Subject: Automatic slack adjuster for our S-cam drum brakes

Hello,

We build axles for city buses and lorries. On their drum brakes a lever joins the air chamber's push rod to the camshaft, and its stroke grows as the linings wear. We need an automatic slack adjuster that keeps the stroke short by itself, 100,000 a year.

The camshaft has a DIN 5480 spline, 42 x 1.5 x 30 x 26. The clevis has a 14 mm pin, 130 mm from the camshaft and 22 mm outboard of the hub's back face. Its jaws are 16 mm apart, with 25 mm clear behind the pin. Our axle bracket offers a fixed M8 stud, parallel to the camshaft, 66 mm from its axis and almost opposite the pin. Its seat is about 18 mm outboard of the hub's back face, and its place round the axis varies by 5 mm either way. You have 60 mm along the camshaft and, with the brake off, 130 mm across the lever. Please stay under 3.8 kg.

A hard stop puts 12.5 kN on the pin; most stops are far lighter. The rod can travel 70 mm. The shoes reach the drum at about 30 Nm on the camshaft. After that, drum and brackets give, by up to 30 mm of rod travel. That part must not be adjusted away, or the linings drag. We want 10 to 20 mm of free rod travel.

Mechanics must be able to set it both ways with a 12 mm socket. Backing off should take between 15 and 35 Nm, so that it never happens by chance.

It lives in salt water, dirt and brake dust, from -30 to +80 °C, without greasing between relines.

This is a mid-priced product: cost counts, but reliability comes first. We machine, press, weld, heat-treat and assemble in house, and buy castings, forgings, mouldings, sintered parts, springs, coatings and catalogue parts from the usual suppliers.

Regards,
Axle purchasing

## Design

**What the lever has to tell apart**

A hard stop gives 12.5 kN x 0.130 m = 1,625 Nm at the camshaft. A 70 mm stroke swings the lever about 33 degrees. The free travel of 10 to 20 mm is 4.4 to 8.8 degrees, and I choose 7 degrees, which is 16 mm at the pin.

The difficult part is the stretch. With 16 mm of clearance and 30 mm of give, a healthy brake moves its rod 46 mm. An adjuster that reads total stroke would take that for wear and wind the shoes onto the drum. So this one has to measure clearance, and stop counting once the torque passes the 30 Nm that brings the shoes to the drum.

**Holding 1,625 Nm, yet moving in small steps**

A ratchet on the camshaft is the simple answer. With 72 teeth on a 57 mm circle, each tooth is only 2.5 mm long and one pawl would carry 57 kN. One step would be 5 degrees, or 11 mm of rod travel, which is more than the whole tolerance on free travel.

A worm and wheel moves without steps. The wheel has 24 teeth on a 57.3 mm reference circle, so the tooth force is 1,625 / 0.02865 = 56.7 kN. The worm has one start of 7.5 mm lead on 25.7 mm, a lead angle of 5.3 degrees. It holds by itself at a friction above about 0.084. Two starts would give 10.5 degrees and need 0.17, more than greased steel offers.

The teeth wrap the worm by 55 degrees to each side, for a longer line of contact. They also push worm and wheel apart with 56.7 x tan 25° = 26 kN. The worm's tips therefore run in a 30 mm bore of the housing, and the wheel runs on two lands in the 64 mm hub bore.

**Letting the worm feel the torque**

The worm's thrust is proportional to camshaft torque, so the worm shaft can be the sensor. A heavy spring holds it with 1.66 kN against a clutch ring. It starts to slide at 1,660 N x 28.65 mm = 48 Nm, clear of the 30 Nm for the shoes. After 0.7 mm the end of the worm meets a shoulder in the housing, which takes the brake load. The spring never sees more than about 2.1 kN.

Shaft and ring meet in a cone. A smooth one would hold only 0.1 x 1,660 N x 9.9 mm / sin 55° = 2 Nm, too little to drive the worm and far below the back-off torque. So the cone has 64 serrations.

**From the bracket stud to the worm**

The fixed stud holds a control arm, which is swaged to a disc in the hub bore. A notch in the disc takes the toe of a small rack, with 7 degrees to spare. The rack drives a 32-tooth pinion on the worm shaft. A wrap spring couples pinion and clutch ring one way only. It fits the 2.1 mm between the shaft and its 25.6 mm bores.

- Beyond 7 degrees, the notch lifts the rack and the wrap spring slips.
- Above 48 Nm the cone opens. The rack still moves, but its return by its own spring only idles the ring.
- As the brake releases, the cone closes. If the rack is not home, the notch pushes it there, and this turns the worm.

One degree of excess moves the rack about 0.53 mm, which turns the worm 1.9 degrees and the camshaft 0.08 degrees. One false reading does little harm.

**Everything in one cross barrel**

Clutch, worm and heavy spring share one axis, 41.5 mm from the camshaft. The hexagon is at one end and the spring at the other. The rack lies flat under the cover, beside the disc, which keeps the unit thin.

The housing is austempered ductile iron, which yields at about 500 MPa. Ordinary ductile iron yields at about 320, too close to the mean of 210 MPa in the web between hub bore and barrel. Its arm is 14 mm thick and 50 mm wide where it leaves the hub, 46 mm from the pin: 12,500 x 46 / (14 x 50² / 6) = 99 MPa. The rack's pocket stops 26 mm from the hub axis and has a rounded floor, because the web beside it carries brake load.

O-rings close both wheel faces, the shaft and the control arm's joint. A gasket of oil-proof card closes the cover.

**Processes for 100,000 a year**

- Housing: sand cast, parted through the barrel's axis with 2 to 3 degrees of draft, and austempered by the foundry to the softest grade, which can still be drilled and tapped. Then machined and painted.
- Worm wheel: a forged ring in 16MnCr5, turned, broached, its throated teeth milled, carburised and ground. The control disc also starts as a forged ring; only its notch is hardened, so that the collar can be swaged.
- Worm shaft, clutch ring and pinion: the same steel, turned, toothed, carburised and ground where they run or grip.
- Rack: sintered, which needs one outline along the pressing direction and shallow teeth.
- Caps and spring seat: cold formed. The caps are then threaded and zinc plated.
- Cover and control arm: pressed from 2 mm and 3 mm sheet. The arm is hardened and tempered.
- Arm bush: turned from tube, hardened and ground.
- Springs: coiled. The heavy one is silicon-chrome wire, peened and preset, since at 2.1 kN it sees 8 x 2,090 x 23.2 / (π x 5.8³) x 1.4 = 890 MPa.
- Bought: needle thrust bearing AXK 1528 and its washer, O-rings, screws, drive rivets and grease plug.

**Order of assembly**

1. Press in the bush. Drop in the wheel with its two seals.
2. Screw the worm shaft into mesh from the hex end. Add ring, wrap spring and pinion as a set, then bearing, washer, shaft seal and hex cap. Drill the cap together with the barrel and drive a rivet.
3. Fit seat, heavy spring and spring cap from the other end. Screw the cap in until the preload is right.
4. Drill and rivet the spring cap in the same way. Its angle isn't known before this.
5. Lay in rack and rack spring, then the gasket. Add the control arm, cover and disc as one unit, and screw down.
6. Fill with soft low-temperature grease, plug, and test free angle and back-off torque.

**Check against the brief**

- Volume: to be tested. Casting, pressing and cold forming suit 100,000 a year, but milling the wheel's teeth takes an estimated half hour each, or 50,000 machine hours a year. Before release I must find a faster cut or plan enough machines.
- Spline: met. It has 21.8 mm of full length, at about 105 MPa on the flanks, against a yield of about 600 in the wheel's core.
- Clevis: met for pin, reach and jaws. The bore is 14.1 mm, 130 mm out, in a 14 mm arm whose middle is 22 mm above the hub's back. The arm's corner reaches 23 mm from the pin's axis. Its flank clears the clevis if the lever swings about evenly to both sides of square to the rod; any other fitting must be checked.
- Stud: met. The slot allows an 8 mm stud 9 mm either way, and the foot sits 18.3 mm above the hub's back.
- Room: met, 51.4 of 60 mm along the camshaft and 115 of 130 mm across the lever at rest.
- Mass: met, about 3.3 of 3.8 kg.
- Stroke: met. The lever swings 38 degrees, or 80 mm, and the rod travels 70.
- Free travel: 16 mm by geometry; to be tested on a brake.
- Stretch ignored: the cone opens at 48 Nm; to be tested.
- Hard stop: missed. The arm has ample strength, but the wheel's tooth roots are estimated close to their static limit. The housing's web is estimated at a mean of 210 MPa against a yield of about 500, but the rack pocket's corner and the edge of the worm's window see more and could still yield locally. If a tooth or the web breaks, that brake is lost. Before release worm and wheel must both be larger, with thicker teeth at the same lead angle, so that the worm still holds by itself. Their tooth size and centre distance have to be worked out, and barrel, rack and cover laid out again around them, with a thicker web. Room and mass must then be checked again, and worm, wheel and housing must pass a fatigue test. The model doesn't have this change yet: it still has the smaller worm and wheel, with the thinner teeth.
- 12 mm socket: met, the hexagon is 12 mm across flats and turns both ways.
- Back-off torque: estimated at 22 to 25 Nm; to be tested. At a friction below about 0.085 the wrap spring slips before the cone jumps. The torque at which it slips has to be worked out; if that can fall below 15 Nm, the spring needs more coils.
- Sealing and temperature: to be tested. The rack spring starts at only 8.6 N, so stiff grease could hold the rack in the cold. I therefore fill the unit with a soft low-temperature grease. If the rack still sticks at -30 °C, its spring must be stronger.
- Salt and grease life: not met yet. The hexagon, the wheel's open ends and the grease plug are only blackened and the arm bush is bare steel, so all of them will rust. They need a protective coating, which isn't in the model yet. Whether the grease lasts from reline to reline is to be tested.
- Cost: not costed, which must be done before release. The wheel's milled teeth are the slow operation to watch.

design.py (build123d, millimetres) builds the pieces and their assembly, and ends with product, the parts list, where each made piece names the folder of its shop programs. Its other words: bodies: what moves as one, the first standing still; joins: how the copies of a body hold; joints: a tree, each at 0 in the pose drawn; holds_by: the pair that keeps a setting, or hand, or load; stops: copies that meet at the end of a range; couples: gears, screws, belts and cables; followers: pushed along until they touch; springs: their two ends; order: each copy with the way it comes from, and how far; show: about six seconds of the product at work; stands: false if it is held, hung or bolted down; mounted: what a wall, door or bench holds; pushed: stays until it is moved on; part_of: the larger machine; yearly: how many are made in a year; spec: the ratings, loads, sizes and flows of such a product; lead: screwed in along its way.

FILE: design.py
"""Automatic brake slack adjuster, clearance-sensing rack type."""
from functools import cache
from math import acos, asin, atan2, cos, degrees, dist, pi, radians, sin, sqrt, tan

from build123d import *


# Housing: the camshaft is the z axis, the lever points along y
FACE, MID, DRAFT = 44, 22, 2  # cover face; height of worm axis and parting
HUB_R, WEB_R = 45, 17  # the web blends the hub into the barrel's spring end
LOBES = [((0, 0), HUB_R), ((-34, 62), 12.5), ((-33.5, -11.5), 14)]  # cover outline: hub, peak, corner
CENTRES, BARREL_D, HEX_SIDE, SPRING_SIDE = 41.5, 43.5, -59, 48
LEVER, TIP, ARM_T, ROOT_Y, ROOT_W, TIP_W = 130, 146, 14, 84, 50, 35
RELIEF_X, RELIEF_Y, RELIEF_R = 17, 92.5, 16  # clevis clearance on the arm's flank
PIN_D, EYE_D, BUSH_D = 14.1, 18, 18.05  # for a 14 mm clevis pin
BORE_D, BACK_WALL, BACK_D, MOUTH = 64, 5, 44.5, 0.4  # MOUTH: the chamfer that leads wheel and caps in
SCREW_R, TAIL = 39.3, 242.5  # screw circle; direction of the control arm
SCREW_DRILL, SCREW_TAP, GREASE_DRILL, GREASE_TAP = 7.8, 6.6, 17, 10  # depths
GREASE_AT, GREASE_WAY = (-2, 64, 35), (0, -0.6, -0.8)

# Worm gear and spline
LEAD, TEETH, PRESSURE, BACKLASH = 7.5, 24, 25, 0.4  # one start
MODULE = LEAD / pi
WHEEL_D, WORM_D = MODULE * TEETH, 2 * CENTRES - MODULE * TEETH
WHEEL_H, ROOT_FILLET, WRAP_ANGLE = 33.8, 1, 55  # the teeth wrap the worm by this angle to each side
SPLINE_M, SPLINE_N, SPLINE_ROOT, SPLINE_GAP = 1.5, 26, 42.3, 3.15  # DIN 5480 N42 x 1.5 x 30 x 26
RECESS_D, RECESS_H = 43, 9  # lead-in for the camshaft, at the back
NOSE_D, NOSE_H, GLAND_D, GLAND_H = 46.8, 1.2, 51.6, 1.3  # an O-ring 46.2 x 1.8 sits on each nose of the wheel

# Worm shaft and what sits on it: stations along x
HEX, HEX_END, HEX_BASE, WELL_D = 12, -65, -55.5, 22  # for a 12 mm socket, which enters a well in the cap
NECK_D, BODY_D, STUB_D, PLAY = 14, 21.4, 16, 0.05
GROOVE_X, GROOVE_W, GROOVE_D = -54.4, 2, 11.6  # for an O-ring 11.5 x 1.5
CONE_X, CONE_IN, CONE_SLOPE, SERRATIONS, VEE, CREST = -45.8, 9.1, 35, 64, 82, 0.06  # the serrations jump at 22 to 25 Nm
BODY_END, WORM_FROM, WORM_TO, SHAFT_END, LIFT = -21, -13, 10, 20, 0.7
BEARING_X, CLUTCH_X, PINION_X, SHOULDER_X = -50.5, -47.5, -35.7, -22  # ring and pinion butt, and float 0.2 before the shoulder
BEARING_D, BEARING_IN, CLUTCH_D, CLUTCH_STEP, CLUTCH_WEB = 28, 15, 33, 1.5, 1.2  # needle thrust bearing AXK 1528, guided at its rim
GUIDE_R, GUIDE_LEAD = BEARING_D / 2 + 0.1, 0.8  # the hex cap's lead-in lifts washer and bearing off the shaft's neck and centres them
WRAP_D, WRAP_WIRE, WRAP_PITCH, WRAP_COILS, WRAP_DEEP = 25.6, (2, 1.1), 1.12, 14, 8.7
PINION_M, PINION_N, PINION_W, PINION_H, PINION_HUB, PINION_PLAY = 1, 32, 12.5, 13.5, 29.4, 0.1
ADDENDUM, DEDENDUM = 0.8, 0.95  # stub teeth on rack and pinion
CAVITY_D, CHAMBER_D, POCKET_D, POCKET_X, POCKET_STEP = 30, 34.5, 29.5, 19.5, 31  # the cavity backs the worm's tips
FLANGE_SEAT, FLANGE_H, SEAT_DEEP, SOCKET = 39, 2.5, 2, 10  # each cap is centred by its flange, and the hex cap is tightened on it
SET_ROOM = 0.8  # free room under the spring cap's flange: the cap's depth sets the preload
CAP_D, CAP_PITCH, CAP_H, CAP_TAP, CAP_FLOOR, SOCKET_H = 36, 1.5, 12.5, 14.5, 2.5, 6
RIVET_R, RIVET_ANGLE, RIVET_D, RIVET_L, RIVET_HOLE = 17.4, 200, 2.5, 6, 6.5  # the rivet keys cap to barrel; its hole is drilled into both threads at once, when the cap is tight or set
SPRING_D, SPRING_WIRE, SEAT_H, SPIGOT_R = 29, 5.8, 2.3, 8.5
FLANGE_D, CAP_X, SPRING_CAP_X = FLANGE_SEAT - PLAY, HEX_SIDE + SEAT_DEEP - FLANGE_H, SPRING_SIDE - SEAT_DEEP + FLANGE_H
SPRING_X, SPRING_END = SHAFT_END + SEAT_H, SPRING_CAP_X - CAP_FLOOR

# Rack, at rest
RACK_X, RACK_IN, RACK_FROM, RACK_TO, RACK_GAP, RACK_CORNER = -37.9, -32.3, -17, 44.8, 0.15, 2.5
TOE_X, TOE_FROM, TOE_TO, LUG_TO, KNEE, PEG_W, PEG_L = -27.8, -11.5, -6.5, -13.5, (8.5, 20), 3, 18
RACK_WALL, RACK_W, FLOOR_R = -26, 8.5, 1  # the rack's pocket keeps clear of the web between wheel bore and barrel, which carries the brake load
RETURN_END, RETURN_D, RETURN_WIRE = 22, 6, 0.7  # the spring lies beside the rack, above the wheel's bearing
PITCH_Z = MID + PINION_M * PINION_N / 2

# Control unit
GASKET_T, COVER_T, ARM_GAP, CONTROL_T = 0.5, 2, 0.8, 3
COVER_Z = FACE + GASKET_T
CONTROL_Z = COVER_Z + COVER_T + ARM_GAP
DISC_Z, DISC_TOP, DISC_D, NOTCH_R = 39.1, COVER_Z - 0.1, 63.6, 27
COLLAR_IN, COLLAR_D, COLLAR_SEAT, SWAGE_D, SWAGE_H = 45.5, 52.5, 51, 54.6, 1.1
KEYS, KEY_W, KEY_DEEP, KEY_CORNER, KEY_PLAY = (60, 120, 180, 240, 300), 5, 1, 1.5, 0.1  # the arm's teeth enter the collar one way only; swaging closes the play
FREE_ANGLE, SWING = 7, 38
BEAD_W, BEAD_H, BEAD_R, TICK_ANGLE = 4, 0.6, 39, 160.5
RING_D, SEAL_R, TAIL_W, CRANK_X, CRANK_R, DROP = 67, 30, 25, 51.5, 3, 29
FOOT = [(47, -TAIL_W / 2, 20), (80, -5.5, 14), (72.5, 30, 9.5), (56, 26.5, 6.5), (56.5, 16.5, 0), (46, TAIL_W / 2, 15)]  # corners and radii
SLOT_AT, SLOT_L, SLOT_W, SLOT_TURN, ACCESS_D = (65.3, 11), 26, 10.5, 102, 10.5  # for an M8 anchor stud and its washer

UP = (Align.CENTER, Align.CENTER, Align.MIN)
WORM_AXIS = Location((0, CENTRES, MID), (0, 90, 0))
GREASE_AXIS = Plane(GREASE_AT, z_dir=-Vector(GREASE_WAY)).location


def polar(r, angle, centre=(0, 0)):
    return centre[0] + r * cos(radians(angle)), centre[1] + r * sin(radians(angle))


def on_worm(x, flip=False):
    return WORM_AXIS * Pos(0, 0, x) * Rot(180 * flip, 0, 0)


def rack_at(swing):
    """How far the notch's corner has pushed the rack's toe."""
    return DISC_D / 2 * sin(asin(2 * TOE_FROM / DISC_D) + radians(swing - FREE_ANGLE)) - TOE_FROM


TRAVEL = round(rack_at(SWING))
SCREWS = [(-34, 70), (-43, 27), (-9.5, 54.3), *(polar(SCREW_R, TAIL + 90 * k) for k in range(3))]
RIVET_AT = polar(RIVET_R, -RIVET_ANGLE)
HEX_CAP_AT, SPRING_CAP_AT = on_worm(CAP_X) * Rot(0, 0, 180), on_worm(SPRING_CAP_X, True)
RIVETS = [cap * Pos(*RIVET_AT) for cap in (HEX_CAP_AT, SPRING_CAP_AT)]


def turned(profile, at=Location(), mode=Mode.ADD):
    """Revolves a list of (radius, height) about the z axis of a place."""
    with BuildSketch(at * Plane.XZ.location) as section:
        Polygon(*profile, align=None)
    revolve(section.sketch, Axis(at), mode=mode)


def steps(start, *rows):
    """The profile of a stepped bore from rows of (diameter, end)."""
    ends = [start, *(end for _, end in rows)]
    return [(0, start), *((d / 2, z) for k, (d, _) in enumerate(rows) for z in ends[k:k + 2]), (0, ends[-1])]


def drilled(d, depth):
    return [(0, 0), (d / 2, 0), (d / 2, depth), (0, depth + 0.3 * d)]


def rounded(corners):
    """A polygon from rows of (x, y, corner radius)."""
    with BuildSketch() as outline:
        Polygon(*(corner[:2] for corner in corners), align=None)
        for x, y, radius in corners:
            if radius:
                fillet(outline.vertices().sort_by_distance((x, y, 0))[0], radius)
    return outline.sketch


def teardrop(grow=0):
    """The cover's outline: three lobes and their tangents."""
    pairs = list(zip(LOBES, LOBES[1:] + LOBES[:1]))
    normals = [degrees(atan2(b[1] - a[1], b[0] - a[0]) - acos((r - s) / dist(a, b))) for (a, r), (b, s) in pairs]
    with BuildSketch() as outline:
        with BuildLine():
            for k, ((a, r), (b, s)) in enumerate(pairs):
                CenterArc(a, r + grow, normals[k - 1], (normals[k] - normals[k - 1]) % 360)
                Line(polar(r + grow, normals[k], a), polar(s + grow, normals[k], b))
        make_face()
    return outline.sketch


def toothed(count, pitch_d, root_d, tip_d, thick, pressure=20):
    """An involute outline with a tooth on the x axis."""
    base = pitch_d * cos(radians(pressure))
    involute = lambda d: tan(a := acos(min(base / d, 1))) - a
    flank = [(d / 2, degrees(thick / pitch_d + involute(pitch_d) - involute(d))) for d in (max(root_d, base), (max(root_d, base) + tip_d) / 2, tip_d)]
    with BuildSketch() as outline:
        with BuildLine():
            for at in (360 * k / count for k in range(count)):
                for side in (-1, 1):
                    ThreePointArc(*(polar(r, at + side * half) for r, half in flank))
                    if root_d < base:
                        Line(*(polar(d / 2, at + side * flank[0][1]) for d in (root_d, base)))
                CenterArc((0, 0), tip_d / 2, at - flank[2][1], 2 * flank[2][1])
                CenterArc((0, 0), root_d / 2, at + flank[0][1], 360 / count - 2 * flank[0][1])
        make_face()
    return outline.sketch


def arm_section(y, width, height, corner):
    lean = height / 2 * tan(radians(3))
    with BuildSketch(Plane((0, y, MID), (1, 0, 0), (0, -1, 0))) as section:
        half = [(width / 2 - lean, -height / 2), (width / 2, 0), (width / 2 - lean, height / 2)]
        Polygon(*half, *((-x, -z) for x, z in half), align=None)
        fillet(section.vertices().filter_by(lambda v: abs(v.Y) > 1), corner)
    return section.sketch.face()


@cache
def make_casting():
    """The housing's outer form, with stock on the faces that are milled."""
    with BuildPart() as casting:
        for amount in (MID + 10, -MID - 2):
            extrude(Pos(0, 0, MID) * teardrop(1), abs(amount), (0, 0, amount), taper=DRAFT)
        fillet(casting.edges().group_by(Axis.Z)[0], 12)
        with Locations((HUB_R + 0.5 - WEB_R, 0, MID)):
            Cylinder(WEB_R, CENTRES, rotation=(-90, 0, 180), align=UP)
        with Locations(WORM_AXIS):
            Cylinder(BARREL_D / 2, 140, rotation=(0, 0, 270))
        fillet(casting.edges(Select.NEW), 3)
        flare = [arm_section(ROOT_Y - 32 * s, ROOT_W + 8 * s + 40 * s * s, ARM_T + 23 * s * s, 2 + 11 * s * s) for s in (1, 0.75, 0.5, 0.25, 0)]
        loft(flare)
        fillet(casting.edges(Select.NEW), 2.5)
        loft([flare[-1], arm_section(TIP + 3, TIP_W, ARM_T, 2)])
    return casting.part


TRIM = [(HEX_SIDE, -TIP, 0), (SPRING_SIDE, -TIP, 0), (SPRING_SIDE, RELIEF_Y, 0), (RELIEF_X, RELIEF_Y, RELIEF_R), (RELIEF_X, TIP, 1.5), (1 - TIP_W / 2, TIP, 4), (HEX_SIDE, 104, 0)]
HEX_BORE = steps(HEX_SIDE, (FLANGE_SEAT, HEX_SIDE + SEAT_DEEP), (CAP_D, HEX_SIDE + CAP_TAP), (CHAMBER_D, SHOULDER_X), (CAVITY_D, WORM_TO + LIFT), (STUB_D, POCKET_X))
SPRING_BORE = steps(POCKET_X, (POCKET_D, POCKET_STEP), (CHAMBER_D, SPRING_SIDE - CAP_TAP), (CAP_D, SPRING_SIDE - SEAT_DEEP - SET_ROOM), (FLANGE_SEAT, SPRING_SIDE))
RACK_TIP, RACK_ROOT, RACK_UNDER, RACK_TOP, RACK_HEAD = PITCH_Z - ADDENDUM, PITCH_Z + DEDENDUM, DISC_Z + RACK_GAP, COVER_Z - RACK_GAP, RACK_WALL - RACK_GAP
RETURN_X, RETURN_Z = RACK_X - RETURN_D / 2 - 2 * RACK_GAP, RACK_TOP - RETURN_D / 2
LUG_X, LUG_Z, TEETH_FROM = RETURN_X - RETURN_D / 2, RACK_TOP - RETURN_D, 20
CHANNEL = (LUG_X - RACK_GAP, RACK_FROM, RACK_WALL, RETURN_END)
TROUGH = (CHANNEL[0], RACK_FROM, RACK_X - RACK_GAP, RETURN_END)
HEAD_POCKET = (TROUGH[2], TEETH_FROM - 4, RACK_WALL, RACK_TO + TRAVEL)
TROUGH_Z, RELIEF_D = LUG_Z - RACK_GAP, 3
POCKETS = [(CHANNEL, RACK_UNDER - RACK_GAP), (HEAD_POCKET, RACK_TIP - RACK_GAP), (TROUGH, TROUGH_Z)]  # x0, y0, x1, y1 and floor
SPRING_BED = [polar(RELIEF_D / 2, -45, (TROUGH[0], RETURN_END)), *((x + RELIEF_D / 2, RETURN_END - RELIEF_D / 2) for x in TROUGH[::2])]  # a corner relief and a flat for the spring's end


def pocket(box, corner):
    x0, y0, x1, y1 = box
    with BuildSketch() as outline:
        with Locations(((x0 + x1) / 2, (y0 + y1) / 2)):
            RectangleRounded(x1 - x0, y1 - y0, corner)
    return outline.sketch


def make_housing():
    with BuildPart() as housing:
        add(make_casting())
        extrude(rounded(TRIM), FACE, mode=Mode.INTERSECT)
        turned(steps(0, (BACK_D, BACK_WALL - GLAND_H), (GLAND_D, BACK_WALL), (BORE_D, FACE)), mode=Mode.SUBTRACT)
        for bore in (HEX_BORE, SPRING_BORE):
            turned(bore, WORM_AXIS, Mode.SUBTRACT)
        for place, d in ((Pos(0, 0, FACE) * Rot(180, 0, 0), BORE_D), (on_worm(HEX_SIDE), FLANGE_SEAT), (on_worm(SPRING_SIDE, True), FLANGE_SEAT)):
            turned([(0, 0), (d / 2 + MOUTH, 0), (d / 2, MOUTH), (0, MOUTH)], place, Mode.SUBTRACT)
        for place in RIVETS:
            turned(drilled(RIVET_D, RIVET_HOLE), place, Mode.SUBTRACT)
        with BuildPart(mode=Mode.SUBTRACT) as pockets:
            for box, floor in POCKETS:
                extrude(Pos(0, 0, floor) * pocket(box, RACK_CORNER), FACE)
            fillet(pockets.edges().group_by(Axis.Z)[0], FLOOR_R)
        with BuildSketch(Plane.XY.offset(TROUGH_Z)):
            with Locations(SPRING_BED[0]):
                Circle(RELIEF_D / 2)
            SlotArc(Edge.make_line(*SPRING_BED[1:]), RELIEF_D)
        extrude(amount=FACE, mode=Mode.SUBTRACT)
        with Locations((0, LEVER)):
            Hole(EYE_D / 2)
        with Locations(*((x, y, FACE) for x, y in SCREWS)):
            Hole(2, SCREW_TAP)
            Hole(1.65, SCREW_DRILL)
        turned(steps(-GREASE_DRILL, (4.2, -GREASE_TAP), (5, 3)), GREASE_AXIS, Mode.SUBTRACT)
    return housing.part


def chamfered_tube(outer, inner, height, edge):
    o, i = outer / 2, inner / 2
    return [(i + edge, 0), (o - edge, 0), (o, edge), (o, height - edge), (o - edge, height), (i + edge, height), (i, height - edge), (i, edge)]


def make_arm_bush():
    with BuildPart() as bush:
        turned(chamfered_tube(BUSH_D, PIN_D, ARM_T, 0.5))
    return bush.part


def spline():
    pitch_d = SPLINE_M * SPLINE_N
    return toothed(SPLINE_N, pitch_d, pitch_d, SPLINE_ROOT, SPLINE_GAP, 30)


def meshing(r, w, lean, turn):
    """The point of the wheel that meets the worm's thread at radius r, w off the thread's middle, turn radians out of the wheel's plane. lean tilts the thread's normal toward the worm's axis."""
    rise, near = LEAD / (2 * pi), r * cos(turn)
    along = (near - WORM_D / 2) * sin(lean) / (cos(lean) * cos(turn) + rise / r * sin(lean) * sin(turn))
    return Vector(CENTRES - near, along, r * sin(turn)).rotate(Axis.Z, degrees((w + rise * turn - along) / (WHEEL_D / 2)))


FLANK = radians(90 - PRESSURE)
FILLET_AT = WORM_D / 2 + ((LEAD + BACKLASH) / 4 * sin(FLANK) - ROOT_FILLET) / cos(FLANK)  # the centre of the round root, from the worm's axis


def tooth_gap():
    """The face of one gap, on the x axis: the envelope of the worm's thread, with backlash and a round root."""
    rows = []
    for turn in (radians(WRAP_ANGLE * k / 8) for k in range(-8, 9)):
        root = [(FILLET_AT + ROOT_FILLET * cos(a), ROOT_FILLET * sin(a), a) for a in (FLANK * k / 3 for k in range(3, -4, -1))]
        deep = root[0][0] - min((CENTRES - BORE_D / 2) / cos(turn), FILLET_AT - 0.5)
        side = [(root[0][0] - deep * k / 6, root[0][1] + deep * k / 6 / tan(FLANK), FLANK) for k in range(6, 0, -1)]
        points = [meshing(*point, turn) for point in side + root + [(r, -w, -a) for r, w, a in side[::-1]]]
        rows.append(Wire([Edge.make_spline(points, parameters=list(range(len(points))))]))
    return Shell.make_loft(rows).face()


WHEEL_R, THROAT_R = (BORE_D - PLAY) / 2, WORM_D / 2 - MODULE
WHEEL_END = [(RECESS_D / 2, NOSE_H), (NOSE_D / 2 - 0.3, NOSE_H), (NOSE_D / 2, NOSE_H - 0.3), (NOSE_D / 2, 0), (WHEEL_R - 0.4, 0), (WHEEL_R, -0.4)]
WHEEL_BORE = [(RECESS_D / 2, RECESS_H - WHEEL_H / 2), (SPLINE_M * SPLINE_N / 2, RECESS_H + 2 - WHEEL_H / 2), (SPLINE_M * SPLINE_N / 2, WHEEL_H / 2 - 1), (RECESS_D / 2, WHEEL_H / 2)]


def make_worm_wheel():  # throated teeth between two lands that run in the housing
    front = [(r, WHEEL_H / 2 + z) for r, z in WHEEL_END]
    with BuildPart() as gap:
        add(Solid.extrude(tooth_gap(), (10, 0, 0)))
        Cylinder(WHEEL_R + 0.1, WHEEL_H, mode=Mode.INTERSECT)
    with BuildPart() as wheel:
        turned(front + [(r, -z) for r, z in front[::-1]] + WHEEL_BORE)
        Torus(CENTRES, THROAT_R, mode=Mode.SUBTRACT)
        extrude(spline(), WHEEL_H, both=True, mode=Mode.SUBTRACT)
        with PolarLocations(0, TEETH):
            add(gap.part, mode=Mode.SUBTRACT)
    return wheel.part


def steepness(slope):
    """How steeply a serration's flank rises round the cone, where its root has that slope."""
    return sqrt(tan(radians(VEE / 2)) ** -2 - slope ** 2)


def cone(r, side):
    """The height of the serrations' roots at radius r: side 1 on the shaft, -1 on the clutch ring. Crests stay CREST short of the other's roots."""
    slope = tan(radians(CONE_SLOPE))
    return (r - CONE_IN) * slope + side * pi * r / (2 * SERRATIONS) * steepness(slope)


def serration(side):
    """The vee that a pointed tool leaves along one root."""
    start, end, high = CONE_IN - 1, BODY_D / 2 + 1, 0.6
    slope = (cone(end, side) - cone(start, side)) / (end - start)
    with BuildPart(mode=Mode.PRIVATE) as vee:
        with BuildSketch(Plane.YZ.offset(start)), Locations((0, cone(start, side))):
            Polygon((0, 0), *((way * high / steepness(slope), -side * high) for way in (-1, 1)), align=None)
        extrude(amount=(end - start) * sqrt(1 + slope ** 2), dir=(1, 0, slope))
    return vee.part


WORM_TIP, WORM_ROOT = (CAVITY_D - PLAY) / 2, WORM_D / 2 - 1.25 * MODULE
WORM_GAP = (LEAD + BACKLASH) / 2 - 2.5 * MODULE * tan(radians(PRESSURE))  # width of the groove's floor
NECK_R, STUB_R, HEX_R, RUN_OUT_R = NECK_D / 2 - PLAY, (STUB_D - PLAY) / 2, 6.7, WORM_ROOT - 0.1
SHAFT_CONE = [(r, CONE_X + cone(r, -1) + CREST) for r in (CONE_IN - 0.1, BODY_D / 2)]
SHAFT = [(0, HEX_END), (HEX_R - 0.7, HEX_END), (HEX_R, HEX_END + 0.7), (HEX_R, HEX_BASE), (NECK_R, HEX_BASE + 0.3), (NECK_R, SHAFT_CONE[0][1]), *SHAFT_CONE,
         (BODY_D / 2, BODY_END), (RUN_OUT_R, BODY_END), (RUN_OUT_R, WORM_FROM), (WORM_TIP, WORM_FROM),
         (WORM_TIP, WORM_TO - 0.5), (WORM_TIP - 0.5, WORM_TO), (STUB_R, WORM_TO), (STUB_R, SHAFT_END - 0.6), (STUB_R - 0.6, SHAFT_END), (0, SHAFT_END)]

def make_worm_shaft():
    with BuildPart() as groove:
        flare = (WORM_TIP + 0.5 - WORM_ROOT) * tan(radians(PRESSURE))
        with BuildSketch(Plane.XZ):
            Polygon(*((r, side * w) for side in (-1, 1) for r, w in [(WORM_ROOT, WORM_GAP / 2), (WORM_TIP + 0.5, WORM_GAP / 2 + flare)][::-side]), align=None)
        sweep(path=Edge.make_helix(LEAD, LEAD, WORM_D / 2), is_frenet=True)
    with BuildPart() as shaft:
        turned(SHAFT)
        for k in range(-2, 3):
            add(Pos(0, 0, (k - 0.25) * LEAD) * Rot(0, 0, 180) * groove.part, mode=Mode.SUBTRACT)
        with BuildSketch(Plane.XY.offset(GROOVE_X)):
            Circle(NECK_D)
            Circle(GROOVE_D / 2, mode=Mode.SUBTRACT)
        extrude(amount=GROOVE_W, mode=Mode.SUBTRACT)
        with BuildSketch(Plane.XY.offset(HEX_END)):
            Circle(NECK_D)
            RegularPolygon(HEX / 2, 6, major_radius=False, mode=Mode.SUBTRACT)
        extrude(amount=HEX_BASE - HEX_END, mode=Mode.SUBTRACT)
        with Locations((0, 0, CONE_X)), PolarLocations(0, SERRATIONS):
            add(serration(1), mode=Mode.SUBTRACT)
    return shaft.part


def wrap_bore(mouth, way):
    """The wrap spring's seat, from its mouth inward. The mouth is square, to back the coil that crosses over; a tool winds the spring in."""
    return [(WRAP_D / 2, mouth), (WRAP_D / 2, mouth + way * WRAP_DEEP)]


CLUTCH_H = PINION_X - CLUTCH_X

CLUTCH_FLOOR, CLUTCH_CONE = CLUTCH_H - WRAP_DEEP, CONE_X - CLUTCH_X
CLUTCH_OUTSIDE = [(BEARING_D / 2, 0), (BEARING_D / 2, CLUTCH_STEP), (CLUTCH_D / 2, CLUTCH_STEP), (CLUTCH_D / 2, CLUTCH_H)]
CLUTCH_INSIDE = [*wrap_bore(CLUTCH_H, -1), (BODY_D / 2 + 0.12, CLUTCH_FLOOR), (CONE_IN, CLUTCH_CONE + cone(CONE_IN, 1) - CREST), (CONE_IN, CLUTCH_WEB), (NECK_D / 2, CLUTCH_WEB), (NECK_D / 2, 0)]


def make_clutch_ring():
    with BuildPart() as ring:
        turned(CLUTCH_OUTSIDE + CLUTCH_INSIDE)
        with Locations((0, 0, CLUTCH_CONE)), PolarLocations(0, SERRATIONS, 180 / SERRATIONS):
            add(serration(-1), mode=Mode.SUBTRACT)
    return ring.part


PINION_INSIDE = [*wrap_bore(0, 1), (BODY_D / 2 + PINION_PLAY, WRAP_DEEP), (BODY_D / 2 + PINION_PLAY, PINION_H)]


def make_pinion():  # the spring's crossover coil lies in a plain hub, beside the teeth
    pitch_d = PINION_M * PINION_N
    with BuildPart() as pinion:
        Cylinder(PINION_HUB / 2, PINION_H, align=UP)
        extrude(Pos(0, 0, PINION_H - PINION_W) * toothed(PINION_N, pitch_d, pitch_d - 2.5 * PINION_M, pitch_d + 2 * ADDENDUM, PINION_M * pi / 2 - PINION_PLAY), PINION_W)
        turned([(0, 0), *PINION_INSIDE, (0, PINION_H)], mode=Mode.SUBTRACT)
    return pinion.part


def make_tube(outer, inner, length):
    with BuildPart() as tube:
        Cylinder(outer / 2, length, align=UP)
        Hole(inner / 2)
    return tube.part


def make_wrap_spring():  # left-handed, of rectangular wire; springs outward in pinion and clutch ring
    return make_tube(WRAP_D, WRAP_D - 2 * WRAP_WIRE[0], WRAP_COILS * WRAP_PITCH + WRAP_WIRE[1])


def make_heavy_spring():
    return make_tube(SPRING_D, SPRING_D - 2 * SPRING_WIRE, SPRING_END - SPRING_X)


def make_rack_spring():
    return make_tube(RETURN_D, RETURN_D - 2 * RETURN_WIRE, RETURN_END - LUG_TO)


SEAT = [(0, 0), (5, 0), (6, 0.3), (13.6, 0.3), (14, 0.7), (14, SEAT_H), (SPIGOT_R, SEAT_H), (SPIGOT_R - 0.4, SEAT_H + 2.5), (0, SEAT_H + 2.5)]


def make_spring_seat():
    with BuildPart() as seat:
        turned(SEAT)
    return seat.part


CAP_RELIEF = CAP_D / 2 - 1.1
CAP_OUTSIDE = [(FLANGE_D / 2 - 0.4, 0), (FLANGE_D / 2, 0.4), (FLANGE_D / 2, FLANGE_H), (CAP_RELIEF, FLANGE_H), (CAP_RELIEF, FLANGE_H + 2.5),
               (CAP_D / 2, FLANGE_H + 2.5), (CAP_D / 2, CAP_H - 1), (CAP_D / 2 - 1, CAP_H)]
HEX_CAP = [(NECK_D / 2, HEX_BASE - CAP_X), (WELL_D / 2 - 0.5, HEX_BASE - CAP_X), (WELL_D / 2, HEX_BASE - CAP_X - 0.5), (WELL_D / 2, 0), *CAP_OUTSIDE,
           (GUIDE_R + GUIDE_LEAD, CAP_H), (GUIDE_R, CAP_H - GUIDE_LEAD), (GUIDE_R, BEARING_X - CAP_X), (NECK_D / 2 + 0.4, BEARING_X - CAP_X), (NECK_D / 2, BEARING_X - CAP_X - 0.8)]
SPRING_CAP = [(0, 0), *CAP_OUTSIDE, (POCKET_D / 2, CAP_H), (POCKET_D / 2, CAP_FLOOR), (SPIGOT_R, CAP_FLOOR), (SPIGOT_R - 0.2, CAP_FLOOR + SOCKET_H), (0, CAP_FLOOR + SOCKET_H)]
SPANNER_HOLES, SPANNER_D, SPANNER_H = [polar(14, a - RIVET_ANGLE) for a in (90, 270)], 3.5, 3  # for a pin spanner


def make_hex_cap():
    with BuildPart() as cap:
        turned(HEX_CAP)
        with Locations(*SPANNER_HOLES):
            Hole(SPANNER_D / 2, SPANNER_H)
        turned(drilled(RIVET_D, RIVET_HOLE), Pos(*RIVET_AT), Mode.SUBTRACT)
    return cap.part


def make_spring_cap():
    with BuildPart() as cap:
        turned(SPRING_CAP)
        with BuildSketch():
            RegularPolygon(SOCKET / 2, 6, major_radius=False)
        extrude(amount=SOCKET_H, mode=Mode.SUBTRACT)
        turned(drilled(RIVET_D, RIVET_HOLE), Pos(*RIVET_AT), Mode.SUBTRACT)
    return cap.part


def rack_outline():
    """Seen from the cover: the spring's lug, the toe, a tail that passes the control disc, and the toothed head."""
    return rounded([(LUG_X, RACK_FROM, RACK_CORNER), (RACK_IN, RACK_FROM, 1), (RACK_IN, TOE_FROM, 0.5), (TOE_X, TOE_FROM, 0.5), (TOE_X, TOE_TO, 0.5), (RACK_IN, TOE_TO, 1),
                    (RACK_IN, KNEE[0], 20), (RACK_HEAD, KNEE[1], 5), (RACK_HEAD, RACK_TO, RACK_CORNER), (RACK_X, RACK_TO, RACK_CORNER), (RACK_X, LUG_TO, 0), (LUG_X, LUG_TO, 0)])


def peg():
    """It guides half the spring, which so stays straight in the open trough, and stops short of the trough's end at full travel."""
    return pocket((RETURN_X - PEG_W / 2, LUG_TO - 2, RETURN_X + PEG_W / 2, LUG_TO + PEG_L), PEG_W / 2 - 0.1)


def make_rack():
    pitch, flank = pi * PINION_M, tan(radians(20))
    tip, root = pitch / 4 + ADDENDUM * flank, pitch / 4 - DEDENDUM * flank  # half the gap
    gap = rounded([(-tip, RACK_TIP, 0), (tip, RACK_TIP, 0), (root, RACK_ROOT, 0.35), (-root, RACK_ROOT, 0.35)])
    with BuildPart() as rack:
        with BuildSketch(Plane.YZ.offset(RACK_HEAD)):
            Polygon((TEETH_FROM, RACK_TIP), (RACK_TO, RACK_TIP), (RACK_TO, RACK_TOP), (TEETH_FROM, RACK_TOP), align=None)
            with Locations(*((CENTRES - k * pitch, 0) for k in range(-1, 8))):
                add(gap, mode=Mode.SUBTRACT)
        extrude(amount=-RACK_W)
        with BuildSketch(Plane.XZ), Locations((RACK_HEAD, RACK_TIP)):  # a chamfer with a flat clears the pocket's rounded floor
            Polygon((-FLOOR_R - 0.2, 0), (0, 0), (0, FLOOR_R), (-0.2, FLOOR_R), align=None)
        extrude(amount=-RACK_TO, mode=Mode.SUBTRACT)
        extrude(Pos(0, 0, LUG_Z) * pocket((LUG_X, RACK_FROM, LUG_X + RETURN_D, 0), RACK_CORNER), RETURN_D)
        extrude(Pos(0, 0, RACK_TIP) * rack_outline(), RACK_TOP - RACK_TIP, (0, 0, 1), mode=Mode.INTERSECT)
        extrude(Pos(0, 0, RACK_UNDER) * rack_outline(), RACK_TOP - RACK_UNDER, (0, 0, 1))
        extrude(Pos(0, 0, RETURN_Z) * peg(), PEG_W / 2, both=True)
    return rack.part


def notch():
    """The gap that takes the rack's toe: as long as the toe, and the free angle more."""
    lower = [Vector(x, TOE_FROM).rotate(Axis.Z, FREE_ANGLE) for x in (-DISC_D / 2 - 3, -NOTCH_R + 3)]
    with BuildSketch() as gap:
        Polygon((-NOTCH_R + 3, TOE_TO + PLAY), (-DISC_D / 2 - 5, TOE_TO + PLAY), *lower, align=None)
        Circle(NOTCH_R, mode=Mode.SUBTRACT)
        fillet(gap.vertices().sort_by_distance((0, 0, 0))[:2], 1)
    return gap.sketch


DISC_H, SEAT_Z, SWAGE_Z = DISC_TOP - DISC_Z, CONTROL_Z - DISC_Z, CONTROL_Z + CONTROL_T - DISC_Z
DISC = [(COLLAR_IN / 2, GLAND_H - 0.1), (GLAND_D / 2, GLAND_H - 0.1), (GLAND_D / 2, 0), (DISC_D / 2, 0), (DISC_D / 2, DISC_H), (COLLAR_D / 2, DISC_H), (COLLAR_D / 2, SEAT_Z), (COLLAR_IN / 2, SEAT_Z)]
SWAGE = [(0, SWAGE_Z), (SWAGE_D / 2, SWAGE_Z), (SWAGE_D / 2 - 0.4, SWAGE_Z + SWAGE_H), (0, SWAGE_Z + SWAGE_H)]
FLARE = [(0, SWAGE_Z - SWAGE_H), (COLLAR_IN / 2, SWAGE_Z - SWAGE_H), (COLLAR_IN / 2 + 2 * SWAGE_H, SWAGE_Z + SWAGE_H), (0, SWAGE_Z + SWAGE_H)]


def keyed(play=0):
    """The outline that collar and control arm share."""
    with BuildSketch() as outline:
        Circle(COLLAR_SEAT / 2 - play)
        for angle in KEYS:
            with PolarLocations(COLLAR_SEAT / 2 - KEY_DEEP + KEY_CORNER, 1, angle):
                SlotOverall(KEY_W + 2 * play, 2 * (KEY_CORNER + play), rotation=90, mode=Mode.SUBTRACT)
    return outline.sketch


def make_control_disc(blank=0):
    """blank: the height of the collar before it is swaged."""
    with BuildPart() as disc:
        turned(DISC)
        extrude(Pos(0, 0, SEAT_Z) * Rot(0, 0, TAIL) * keyed(KEY_PLAY if blank else 0), blank or CONTROL_T)
        if not blank:
            turned(SWAGE)
            turned(FLARE, mode=Mode.SUBTRACT)
        Hole(COLLAR_IN / 2)
        extrude(notch(), DISC_H, (0, 0, 1), mode=Mode.SUBTRACT)
    return disc.part


BEAD_X = TROUGH[0] + BEAD_W / 2  # the corner bead is set in 2 mm, over the trough, so that the whole rim beside it clamps the gasket


def under_cover(height):
    """What lies under the cover's skin at that height: a slab with the beads on it."""
    with BuildPart() as form:
        with Locations((0, 15, height)):
            Box(120, 140, 10 + height, align=(Align.CENTER, Align.CENTER, Align.MAX))
        with BuildLine(mode=Mode.PRIVATE) as corner:
            FilletPolyline((BEAD_X, 18), (BEAD_X, -18), (-33.5, -18), radius=8)
        with BuildSketch(Plane.XY.offset(height)):
            for path in (corner.wire(), *(Edge.make_circle(BEAD_R, start_angle=TAIL + a + 12, end_angle=TAIL + a + 78) for a in (0, 90))):
                SlotArc(path, BEAD_W)
        extrude(amount=BEAD_H, taper=60)
    return form.part


def tick(start, end, angle, height):
    with BuildPart() as mark:
        with Locations(Rot(0, 0, angle) * Pos((start + end) / 2, 0, height)):
            Box(end - start, 0.6, 0.4)
    return mark.part


COVER_HOLE, SCREW_HOLE, SCREW_HEAD, COVER_TICK, RING_TICK = COLLAR_D + 0.3, 4.5, 7.5, (36.5, 42), (28.5, 31.5)


def make_cover():
    with BuildPart() as cover:
        extrude(teardrop(), 2 * COVER_T, (0, 0, 1))
        add(under_cover(COVER_T), mode=Mode.INTERSECT)
        add(under_cover(0), mode=Mode.SUBTRACT)
        Hole(COVER_HOLE / 2)
        with Locations(*((x, y, COVER_T) for x, y in SCREWS)):
            CounterSinkHole(SCREW_HOLE / 2, SCREW_HEAD / 2, counter_sink_angle=90)
        add(tick(*COVER_TICK, TICK_ANGLE, COVER_T), mode=Mode.SUBTRACT)
    return cover.part


def gasket_outline():
    with BuildSketch() as outline:
        add(teardrop())
        Circle(BORE_D / 2 + 0.5, mode=Mode.SUBTRACT)
        for box, _ in POCKETS:
            add(pocket(box, RACK_CORNER), mode=Mode.SUBTRACT)
        with Locations(*SCREWS):
            Circle(SCREW_HOLE / 2, mode=Mode.SUBTRACT)
    return outline.sketch


def make_gasket():
    with BuildPart() as gasket:
        extrude(gasket_outline(), GASKET_T, (0, 0, 1))
    return gasket.part


def under_control_arm(height):
    """What lies under the control arm's skin: the crank, the bead over the seal and two ribs."""
    wall = CRANK_X + height
    with BuildPart() as form:
        with BuildSketch(Plane.XZ):
            add(rounded([(-45, -DROP - 10, 0), (90, -DROP - 10, 0), (90, height - DROP, 0), (wall, height - DROP, CRANK_R + CONTROL_T - height), (wall, height, CRANK_R + height), (-45, height, 0)]))
        extrude(amount=45, both=True)
        crest = 0.7 + height / 3
        turned([(SEAL_R - crest - 1, height), (SEAL_R + crest + 1, height), (SEAL_R + crest, height + ARM_GAP), (SEAL_R - crest, height + ARM_GAP)])
        with BuildSketch(Plane.XY.offset(height)):
            with Locations((42, -8.6), (42, 8.6)):
                SlotCenterToCenter(7.5, 3.5 + height / 2)
        extrude(amount=1, taper=50)
    return form.part


def control_outline():
    with BuildSketch() as outline:
        add(rounded([(0, -TAIL_W / 2, 0), *FOOT, (0, TAIL_W / 2, 0)]))
        Circle(RING_D / 2)
        fillet(outline.vertices().filter_by(lambda v: 0 < v.X < RING_D / 2), 17)
    return outline.sketch


def make_control_arm():
    with BuildPart() as arm:
        extrude(control_outline(), DROP + 5, both=True)
        add(under_control_arm(CONTROL_T), mode=Mode.INTERSECT)
        add(under_control_arm(0), mode=Mode.SUBTRACT)
        with BuildSketch():
            add(keyed())
            with Locations((SCREW_R, 0)):
                Circle(ACCESS_D / 2)
            with Locations(SLOT_AT):
                SlotOverall(SLOT_L, SLOT_W, rotation=SLOT_TURN)
        extrude(amount=DROP + 5, both=True, mode=Mode.SUBTRACT)
        add(tick(*RING_TICK, TICK_ANGLE - TAIL, CONTROL_T + ARM_GAP), mode=Mode.SUBTRACT)
    return arm.part


def make_o_ring(bore, cord):
    with BuildPart() as ring:
        Torus((bore + cord) / 2, cord / 2)
    return ring.part


def make_cover_screw():  # DIN 965 M4 x 8, hexalobular socket
    with BuildPart() as screw:
        turned([(0, -7.8), (1.6, -7.8), (2, -7.4), (2, -1.75), (SCREW_HEAD / 2, 0), (SCREW_HEAD / 2, 0.2), (0, 0.2)])
        with BuildSketch(Plane.XY.offset(0.2)):
            Circle(1.95)
            with PolarLocations(2.2, 6):
                Circle(0.8, mode=Mode.SUBTRACT)
        extrude(amount=-1.5, mode=Mode.SUBTRACT)
    return screw.part


def make_cap_rivet():  # ISO 8746 grooved drive rivet
    with BuildPart() as rivet:
        turned([(0, -RIVET_L), (RIVET_D / 2, -RIVET_L), (RIVET_D / 2, 0), (2.3, 0), (2.3, 1.6), (0, 1.6)])
        fillet(rivet.edges().group_by(Axis.Z)[-1], 1.5)
    return rivet.part


def make_grease_plug():  # ISO 4026 M5 x 8
    with BuildPart() as plug:
        turned([(0, -8), (1.9, -8), (2.5, -7.4), (2.5, 0), (0, 0)])
        with BuildSketch():
            RegularPolygon(1.25, 6, major_radius=False)
        extrude(amount=-3, mode=Mode.SUBTRACT)
    return plug.part


WRAP_X = CLUTCH_X + CLUTCH_FLOOR + 0.3

if __name__ == "__main__":
    wheel_seal, screw, rivet = make_o_ring(46.2, 1.8), make_cover_screw(), make_cap_rivet()
    assembly = Compound(children=[
        Location() * make_housing(),  # Housing-1
        Pos(0, LEVER, MID - ARM_T / 2) * make_arm_bush(),  # Arm bush-1
        Pos(0, 0, MID) * Rot(0, 0, 90 + 180 / TEETH) * make_worm_wheel(),  # Worm wheel-1
        *[Pos(0, 0, MID + side * (WHEEL_H / 2 + 0.7)) * wheel_seal for side in (-1, 1)],  # Wheel seal
        on_worm(0) * make_worm_shaft(),  # Worm shaft-1
        on_worm(GROOVE_X + GROOVE_W / 2) * make_o_ring(11.5, 1.5),  # Shaft seal-1
        on_worm(PINION_X) * make_pinion(),  # Pinion-1
        on_worm(WRAP_X) * make_wrap_spring(),  # Wrap spring-1
        on_worm(CLUTCH_X) * make_clutch_ring(),  # Clutch ring-1
        on_worm(BEARING_X) * make_tube(BEARING_D, BEARING_IN, 1),  # Thrust washer-1
        on_worm(BEARING_X + 1) * make_tube(BEARING_D, BEARING_IN, 2),  # Thrust bearing-1
        HEX_CAP_AT * make_hex_cap(),  # Hex cap-1
        on_worm(SHAFT_END) * make_spring_seat(),  # Spring seat-1
        on_worm(SPRING_X) * make_heavy_spring(),  # Heavy spring-1
        SPRING_CAP_AT * make_spring_cap(),  # Spring cap-1
        *[place * Rot(180, 0, 0) * rivet for place in RIVETS],  # Cap rivet
        Location() * make_rack(),  # Rack-1
        Pos(RETURN_X, LUG_TO, RETURN_Z) * Rot(-90, 0, 0) * make_rack_spring(),  # Rack spring-1
        Pos(0, 0, FACE) * make_gasket(),  # Gasket-1
        Pos(0, 0, DISC_Z) * make_control_disc(),  # Control disc-1
        Pos(0, 0, COVER_Z) * make_cover(),  # Cover-1
        Pos(0, 0, CONTROL_Z) * make_o_ring(58, 2),  # Arm seal-1
        Pos(0, 0, CONTROL_Z) * Rot(0, 0, TAIL) * make_control_arm(),  # Control arm-1
        *[Pos(x, y, COVER_Z + COVER_T) * screw for x, y in SCREWS],  # Cover screw
        GREASE_AXIS * make_grease_plug(),  # Grease plug-1
    ])


def made(name, material, finish, **more):
    return {name: {"folder": name.lower().replace(" ", "_"), "material": material, "finish": finish, **more}}


def thread(male, d, pitch, start, end):
    return {"male": male, "d": d, "pitch": pitch, "from": start, "to": end}


CASE_STEEL, PINION_TURN = "case-hardening steel 16MnCr5", degrees(2 / (PINION_M * PINION_N))
CAP_THREAD = [thread(True, CAP_D, CAP_PITCH, [0, 0, FLANGE_H + 2.5], [0, 0, CAP_H])]

BARREL_THREADS = [thread(False, CAP_D, CAP_PITCH, *([end + way * depth, CENTRES, MID] for depth in (seat, CAP_TAP - 0.5)))
                  for end, way, seat in ((HEX_SIDE, 1, SEAT_DEEP), (SPRING_SIDE, -1, SEAT_DEEP + SET_ROOM))]
product = {
    "name": "Automatic brake slack adjuster",
    "yearly": 100000,
    "pieces": {
        **made("Housing", "austempered ductile iron", "#6dbb78 paint", threads=BARREL_THREADS),
        **made("Arm bush", "bearing steel 100Cr6", "steel"),
        **made("Worm wheel", CASE_STEEL, "blackened steel"),
        **made("Worm shaft", CASE_STEEL, "blackened steel"),
        **made("Pinion", CASE_STEEL, "steel"),
        **made("Wrap spring", "spring steel", "steel"),
        **made("Clutch ring", CASE_STEEL, "steel"),
        **made("Hex cap", "bolt steel 23MnB4", "zinc steel", threads=CAP_THREAD),
        **made("Spring seat", CASE_STEEL, "steel"),
        **made("Heavy spring", "spring steel", "steel"),  # silicon-chrome wire, shot peened and preset
        **made("Spring cap", "bolt steel 23MnB4", "zinc steel", threads=CAP_THREAD),
        **made("Rack", "sintered steel", "steel"),
        **made("Rack spring", "spring steel", "steel"),
        **made("Gasket", "card", "card"),  # oil-proof fibre sheet
        **made("Control disc", CASE_STEEL, "zinc steel", set=True),
        **made("Cover", "structural steel S355", "zinc steel"),  # the cold-forming grade S355MC
        **made("Control arm", "steel C45", "zinc steel"),
        "Wheel seal": {"bought": "ORING 46.2x1.8"},
        "Shaft seal": {"bought": "ORING 11.5x1.5"},
        "Arm seal": {"bought": "ORING 58x2"},
        "Thrust washer": {"bought": "thrust bearing washer AS 1528", "finish": "steel", "material": "bearing steel 100Cr6"},
        "Thrust bearing": {"bought": "needle thrust bearing AXK 1528", "finish": "steel", "material": "bearing steel 100Cr6"},
        "Cap rivet": {"bought": "grooved drive rivet ISO 8746 2.5x6", "finish": "zinc steel", "material": "steel"},
        "Cover screw": {"bought": "countersunk Torx screw DIN 965 M4x8 with locking patch", "finish": "zinc steel", "material": "steel", "threads": [thread(True, 4, 0.7, [0, 0, -2], [0, 0, -7.8])]},
        "Grease plug": {"bought": "ISO4026 M5x8", "finish": "blackened steel"},  # set in thread sealant, as are both caps
    },

    "bodies": {
        "anchor": ["Control arm-1", "Control disc-1", "Arm seal-1"],
        "lever": ["Housing-1", "Arm bush-1", "Hex cap-1", "Thrust washer-1", "Heavy spring-1", "Spring cap-1", "Cap rivet-1", "Cap rivet-2",
                  "Rack spring-1", "Gasket-1", "Cover-1", "Grease plug-1", *(f"Cover screw-{k + 1}" for k in range(len(SCREWS)))],
        "rack": ["Rack-1"],
        "pinion": ["Pinion-1"],
        "clutch": ["Clutch ring-1", "Wrap spring-1", "Thrust bearing-1"],
        "worm": ["Worm shaft-1", "Shaft seal-1", "Spring seat-1"],
        "wheel": ["Worm wheel-1", "Wheel seal-1", "Wheel seal-2"],
    },
    "joins": [["Arm bush-1", "Housing-1", "press"], ["Cap rivet-1", "Hex cap-1", "press"], ["Cap rivet-2", "Spring cap-1", "press"], ["Control disc-1", "Control arm-1", "stake"]],
    "joints": [
        {"name": "apply", "type": "hinge", "on": "anchor", "moves": "lever", "at": [0, 0, MID], "axis": [0, 0, 1], "range": [0, SWING], "holds_by": "load"},
        {"name": "rack", "type": "slide", "on": "lever", "moves": "rack", "at": [RACK_IN, 0, PITCH_Z], "axis": [0, 1, 0], "range": [0, TRAVEL]},
        {"name": "pinion", "type": "hinge", "on": "lever", "moves": "pinion", "at": [PINION_X, CENTRES, MID], "axis": [1, 0, 0]},
        {"name": "adjust", "type": "hinge", "on": "pinion", "moves": "clutch", "at": [CLUTCH_X, CENTRES, MID], "axis": [1, 0, 0]},  # the slip of wrap spring, open cone and jumping serrations in one joint
        {"name": "lift", "type": "slide", "on": "clutch", "moves": "worm", "at": [0, CENTRES, MID], "axis": [1, 0, 0], "range": [0, LIFT]},
        {"name": "wheel", "type": "hinge", "on": "lever", "moves": "wheel", "at": [0, 0, MID], "axis": [0, 0, 1]},
    ],
    "stops": [{"joint": "apply", "at": 0, "between": ["Rack-1", "Housing-1"]}, {"joint": "rack", "at": TRAVEL, "between": ["Rack-1", "Housing-1"]},
              {"joint": "lift", "at": 0, "between": ["Worm shaft-1", "Clutch ring-1"]}, {"joint": "lift", "at": LIFT, "between": ["Worm shaft-1", "Housing-1"]}],
    # the rack's spring returns it while the cone is open; once the cone shuts, the notch pushes it home
    "followers": [{"joint": "rack", "between": ["Rack-1", "Control disc-1"], "pushed": True},
                  {"joint": "wheel", "between": ["Worm wheel-1", "Worm shaft-1"], "pushed": True}],
    "couples": [
        {"follows": "pinion", "drive": "rack", "ratio": -PINION_TURN, "between": ["Pinion-1", "Rack-1"]},
    ],
    "springs": [
        {"copy": "Heavy spring-1", "from": ["worm", [SPRING_X, CENTRES, MID]], "to": ["lever", [SPRING_END, CENTRES, MID]]},
        {"copy": "Rack spring-1", "from": ["rack", [RETURN_X, LUG_TO, RETURN_Z]], "to": ["lever", [RETURN_X, RETURN_END, RETURN_Z]]},
    ],
    "order": [
        {"put": ["Housing-1"]},
        {"put": ["Arm bush-1"], "from": [0, 0, 1], "travel": 20},
        {"group": "wheel", "steps": [
            {"put": ["Worm wheel-1"]},
            {"put": ["Wheel seal-1"], "from": [0, 0, -1], "travel": 15},
            {"put": ["Wheel seal-2"], "from": [0, 0, 1], "travel": 15}]},
        {"put": ["@wheel"], "from": [0, 0, 1], "travel": 45},
        {"put": ["Worm shaft-1"], "from": [-1, 0, 0], "travel": 85, "lead": LEAD, "at": [0, CENTRES, MID]},
        {"group": "clutch", "steps": [
            {"put": ["Clutch ring-1"]},
            {"put": ["Wrap spring-1"], "from": [1, 0, 0], "travel": 12},
            {"put": ["Pinion-1"], "from": [1, 0, 0], "travel": 15}]},
        {"put": ["@clutch"], "from": [-1, 0, 0], "travel": 45},
        *({"put": [name], "from": [-1, 0, 0], "travel": 25} for name in ("Thrust bearing-1", "Thrust washer-1", "Shaft seal-1", "Hex cap-1", "Cap rivet-1")),
        *({"put": [name], "from": [1, 0, 0], "travel": 30} for name in ("Spring seat-1", "Heavy spring-1", "Spring cap-1", "Cap rivet-2")),
        {"group": "rack", "steps": [
            {"put": ["Rack-1"]},
            {"put": ["Rack spring-1"], "from": [0, 1, 0], "travel": 65}]},
        {"put": ["@rack"], "from": [0, 0, 1], "travel": 20},
        {"put": ["Gasket-1"], "from": [0, 0, 1], "travel": 10},
        {"group": "control unit", "steps": [
            {"put": ["Control disc-1"]},
            *({"put": [name], "from": [0, 0, 1], "travel": 15} for name in ("Cover-1", "Arm seal-1", "Control arm-1"))]},
        {"put": ["@control unit"], "from": [0, 0, 1], "travel": 35},
        {"put": [f"Cover screw-{k + 1}" for k in range(len(SCREWS))], "from": [0, 0, 1], "travel": 15},
        {"put": ["Grease plug-1"], "from": [-v for v in GREASE_WAY], "travel": 12},
    ],
    "show": [
        {"move": {"apply": FREE_ANGLE}, "seconds": 0.4},
        {"move": {"apply": 16, "adjust": PINION_TURN * rack_at(16)}, "seconds": 0.6},  # excess clearance: the wrap spring overruns
        {"move": {"apply": 26, "adjust": PINION_TURN * rack_at(26), "lift": LIFT}, "seconds": 0.7},  # the shoes bear and the cone opens
        {"move": {"apply": 26 - FREE_ANGLE}, "seconds": 0.5},
        {"move": {"apply": 16 - FREE_ANGLE, "adjust": PINION_TURN * rack_at(16), "lift": 0}, "seconds": 0.7},
        {"move": {"apply": 0}, "seconds": 0.9},  # nothing slips: the rack turns worm and wheel, and takes the excess up
        {"move": {"adjust": 720}, "seconds": 2.2},  # a spanner on the hexagon
    ],
    "stands": False,
    "mounted": ["Worm wheel-1"],  # on the camshaft, which takes the brake load; the control arm is bolted to a bracket too
    "part_of": "S-cam drum brake",
    "spec": {
        "grams": 3340,
        "work": [{"drive": "apply", "by": "fluid", "out": "wheel", "travel": 2.3}],  # what a full stroke can take up, less the backlash
        "loads": [{"on": "Arm bush-1", "newtons": 12500, "way": [-1, 0, 0]}, {"joint": "wheel", "newton_metres": 1625}, {"joint": "adjust", "newton_metres": 25}],
    },
}
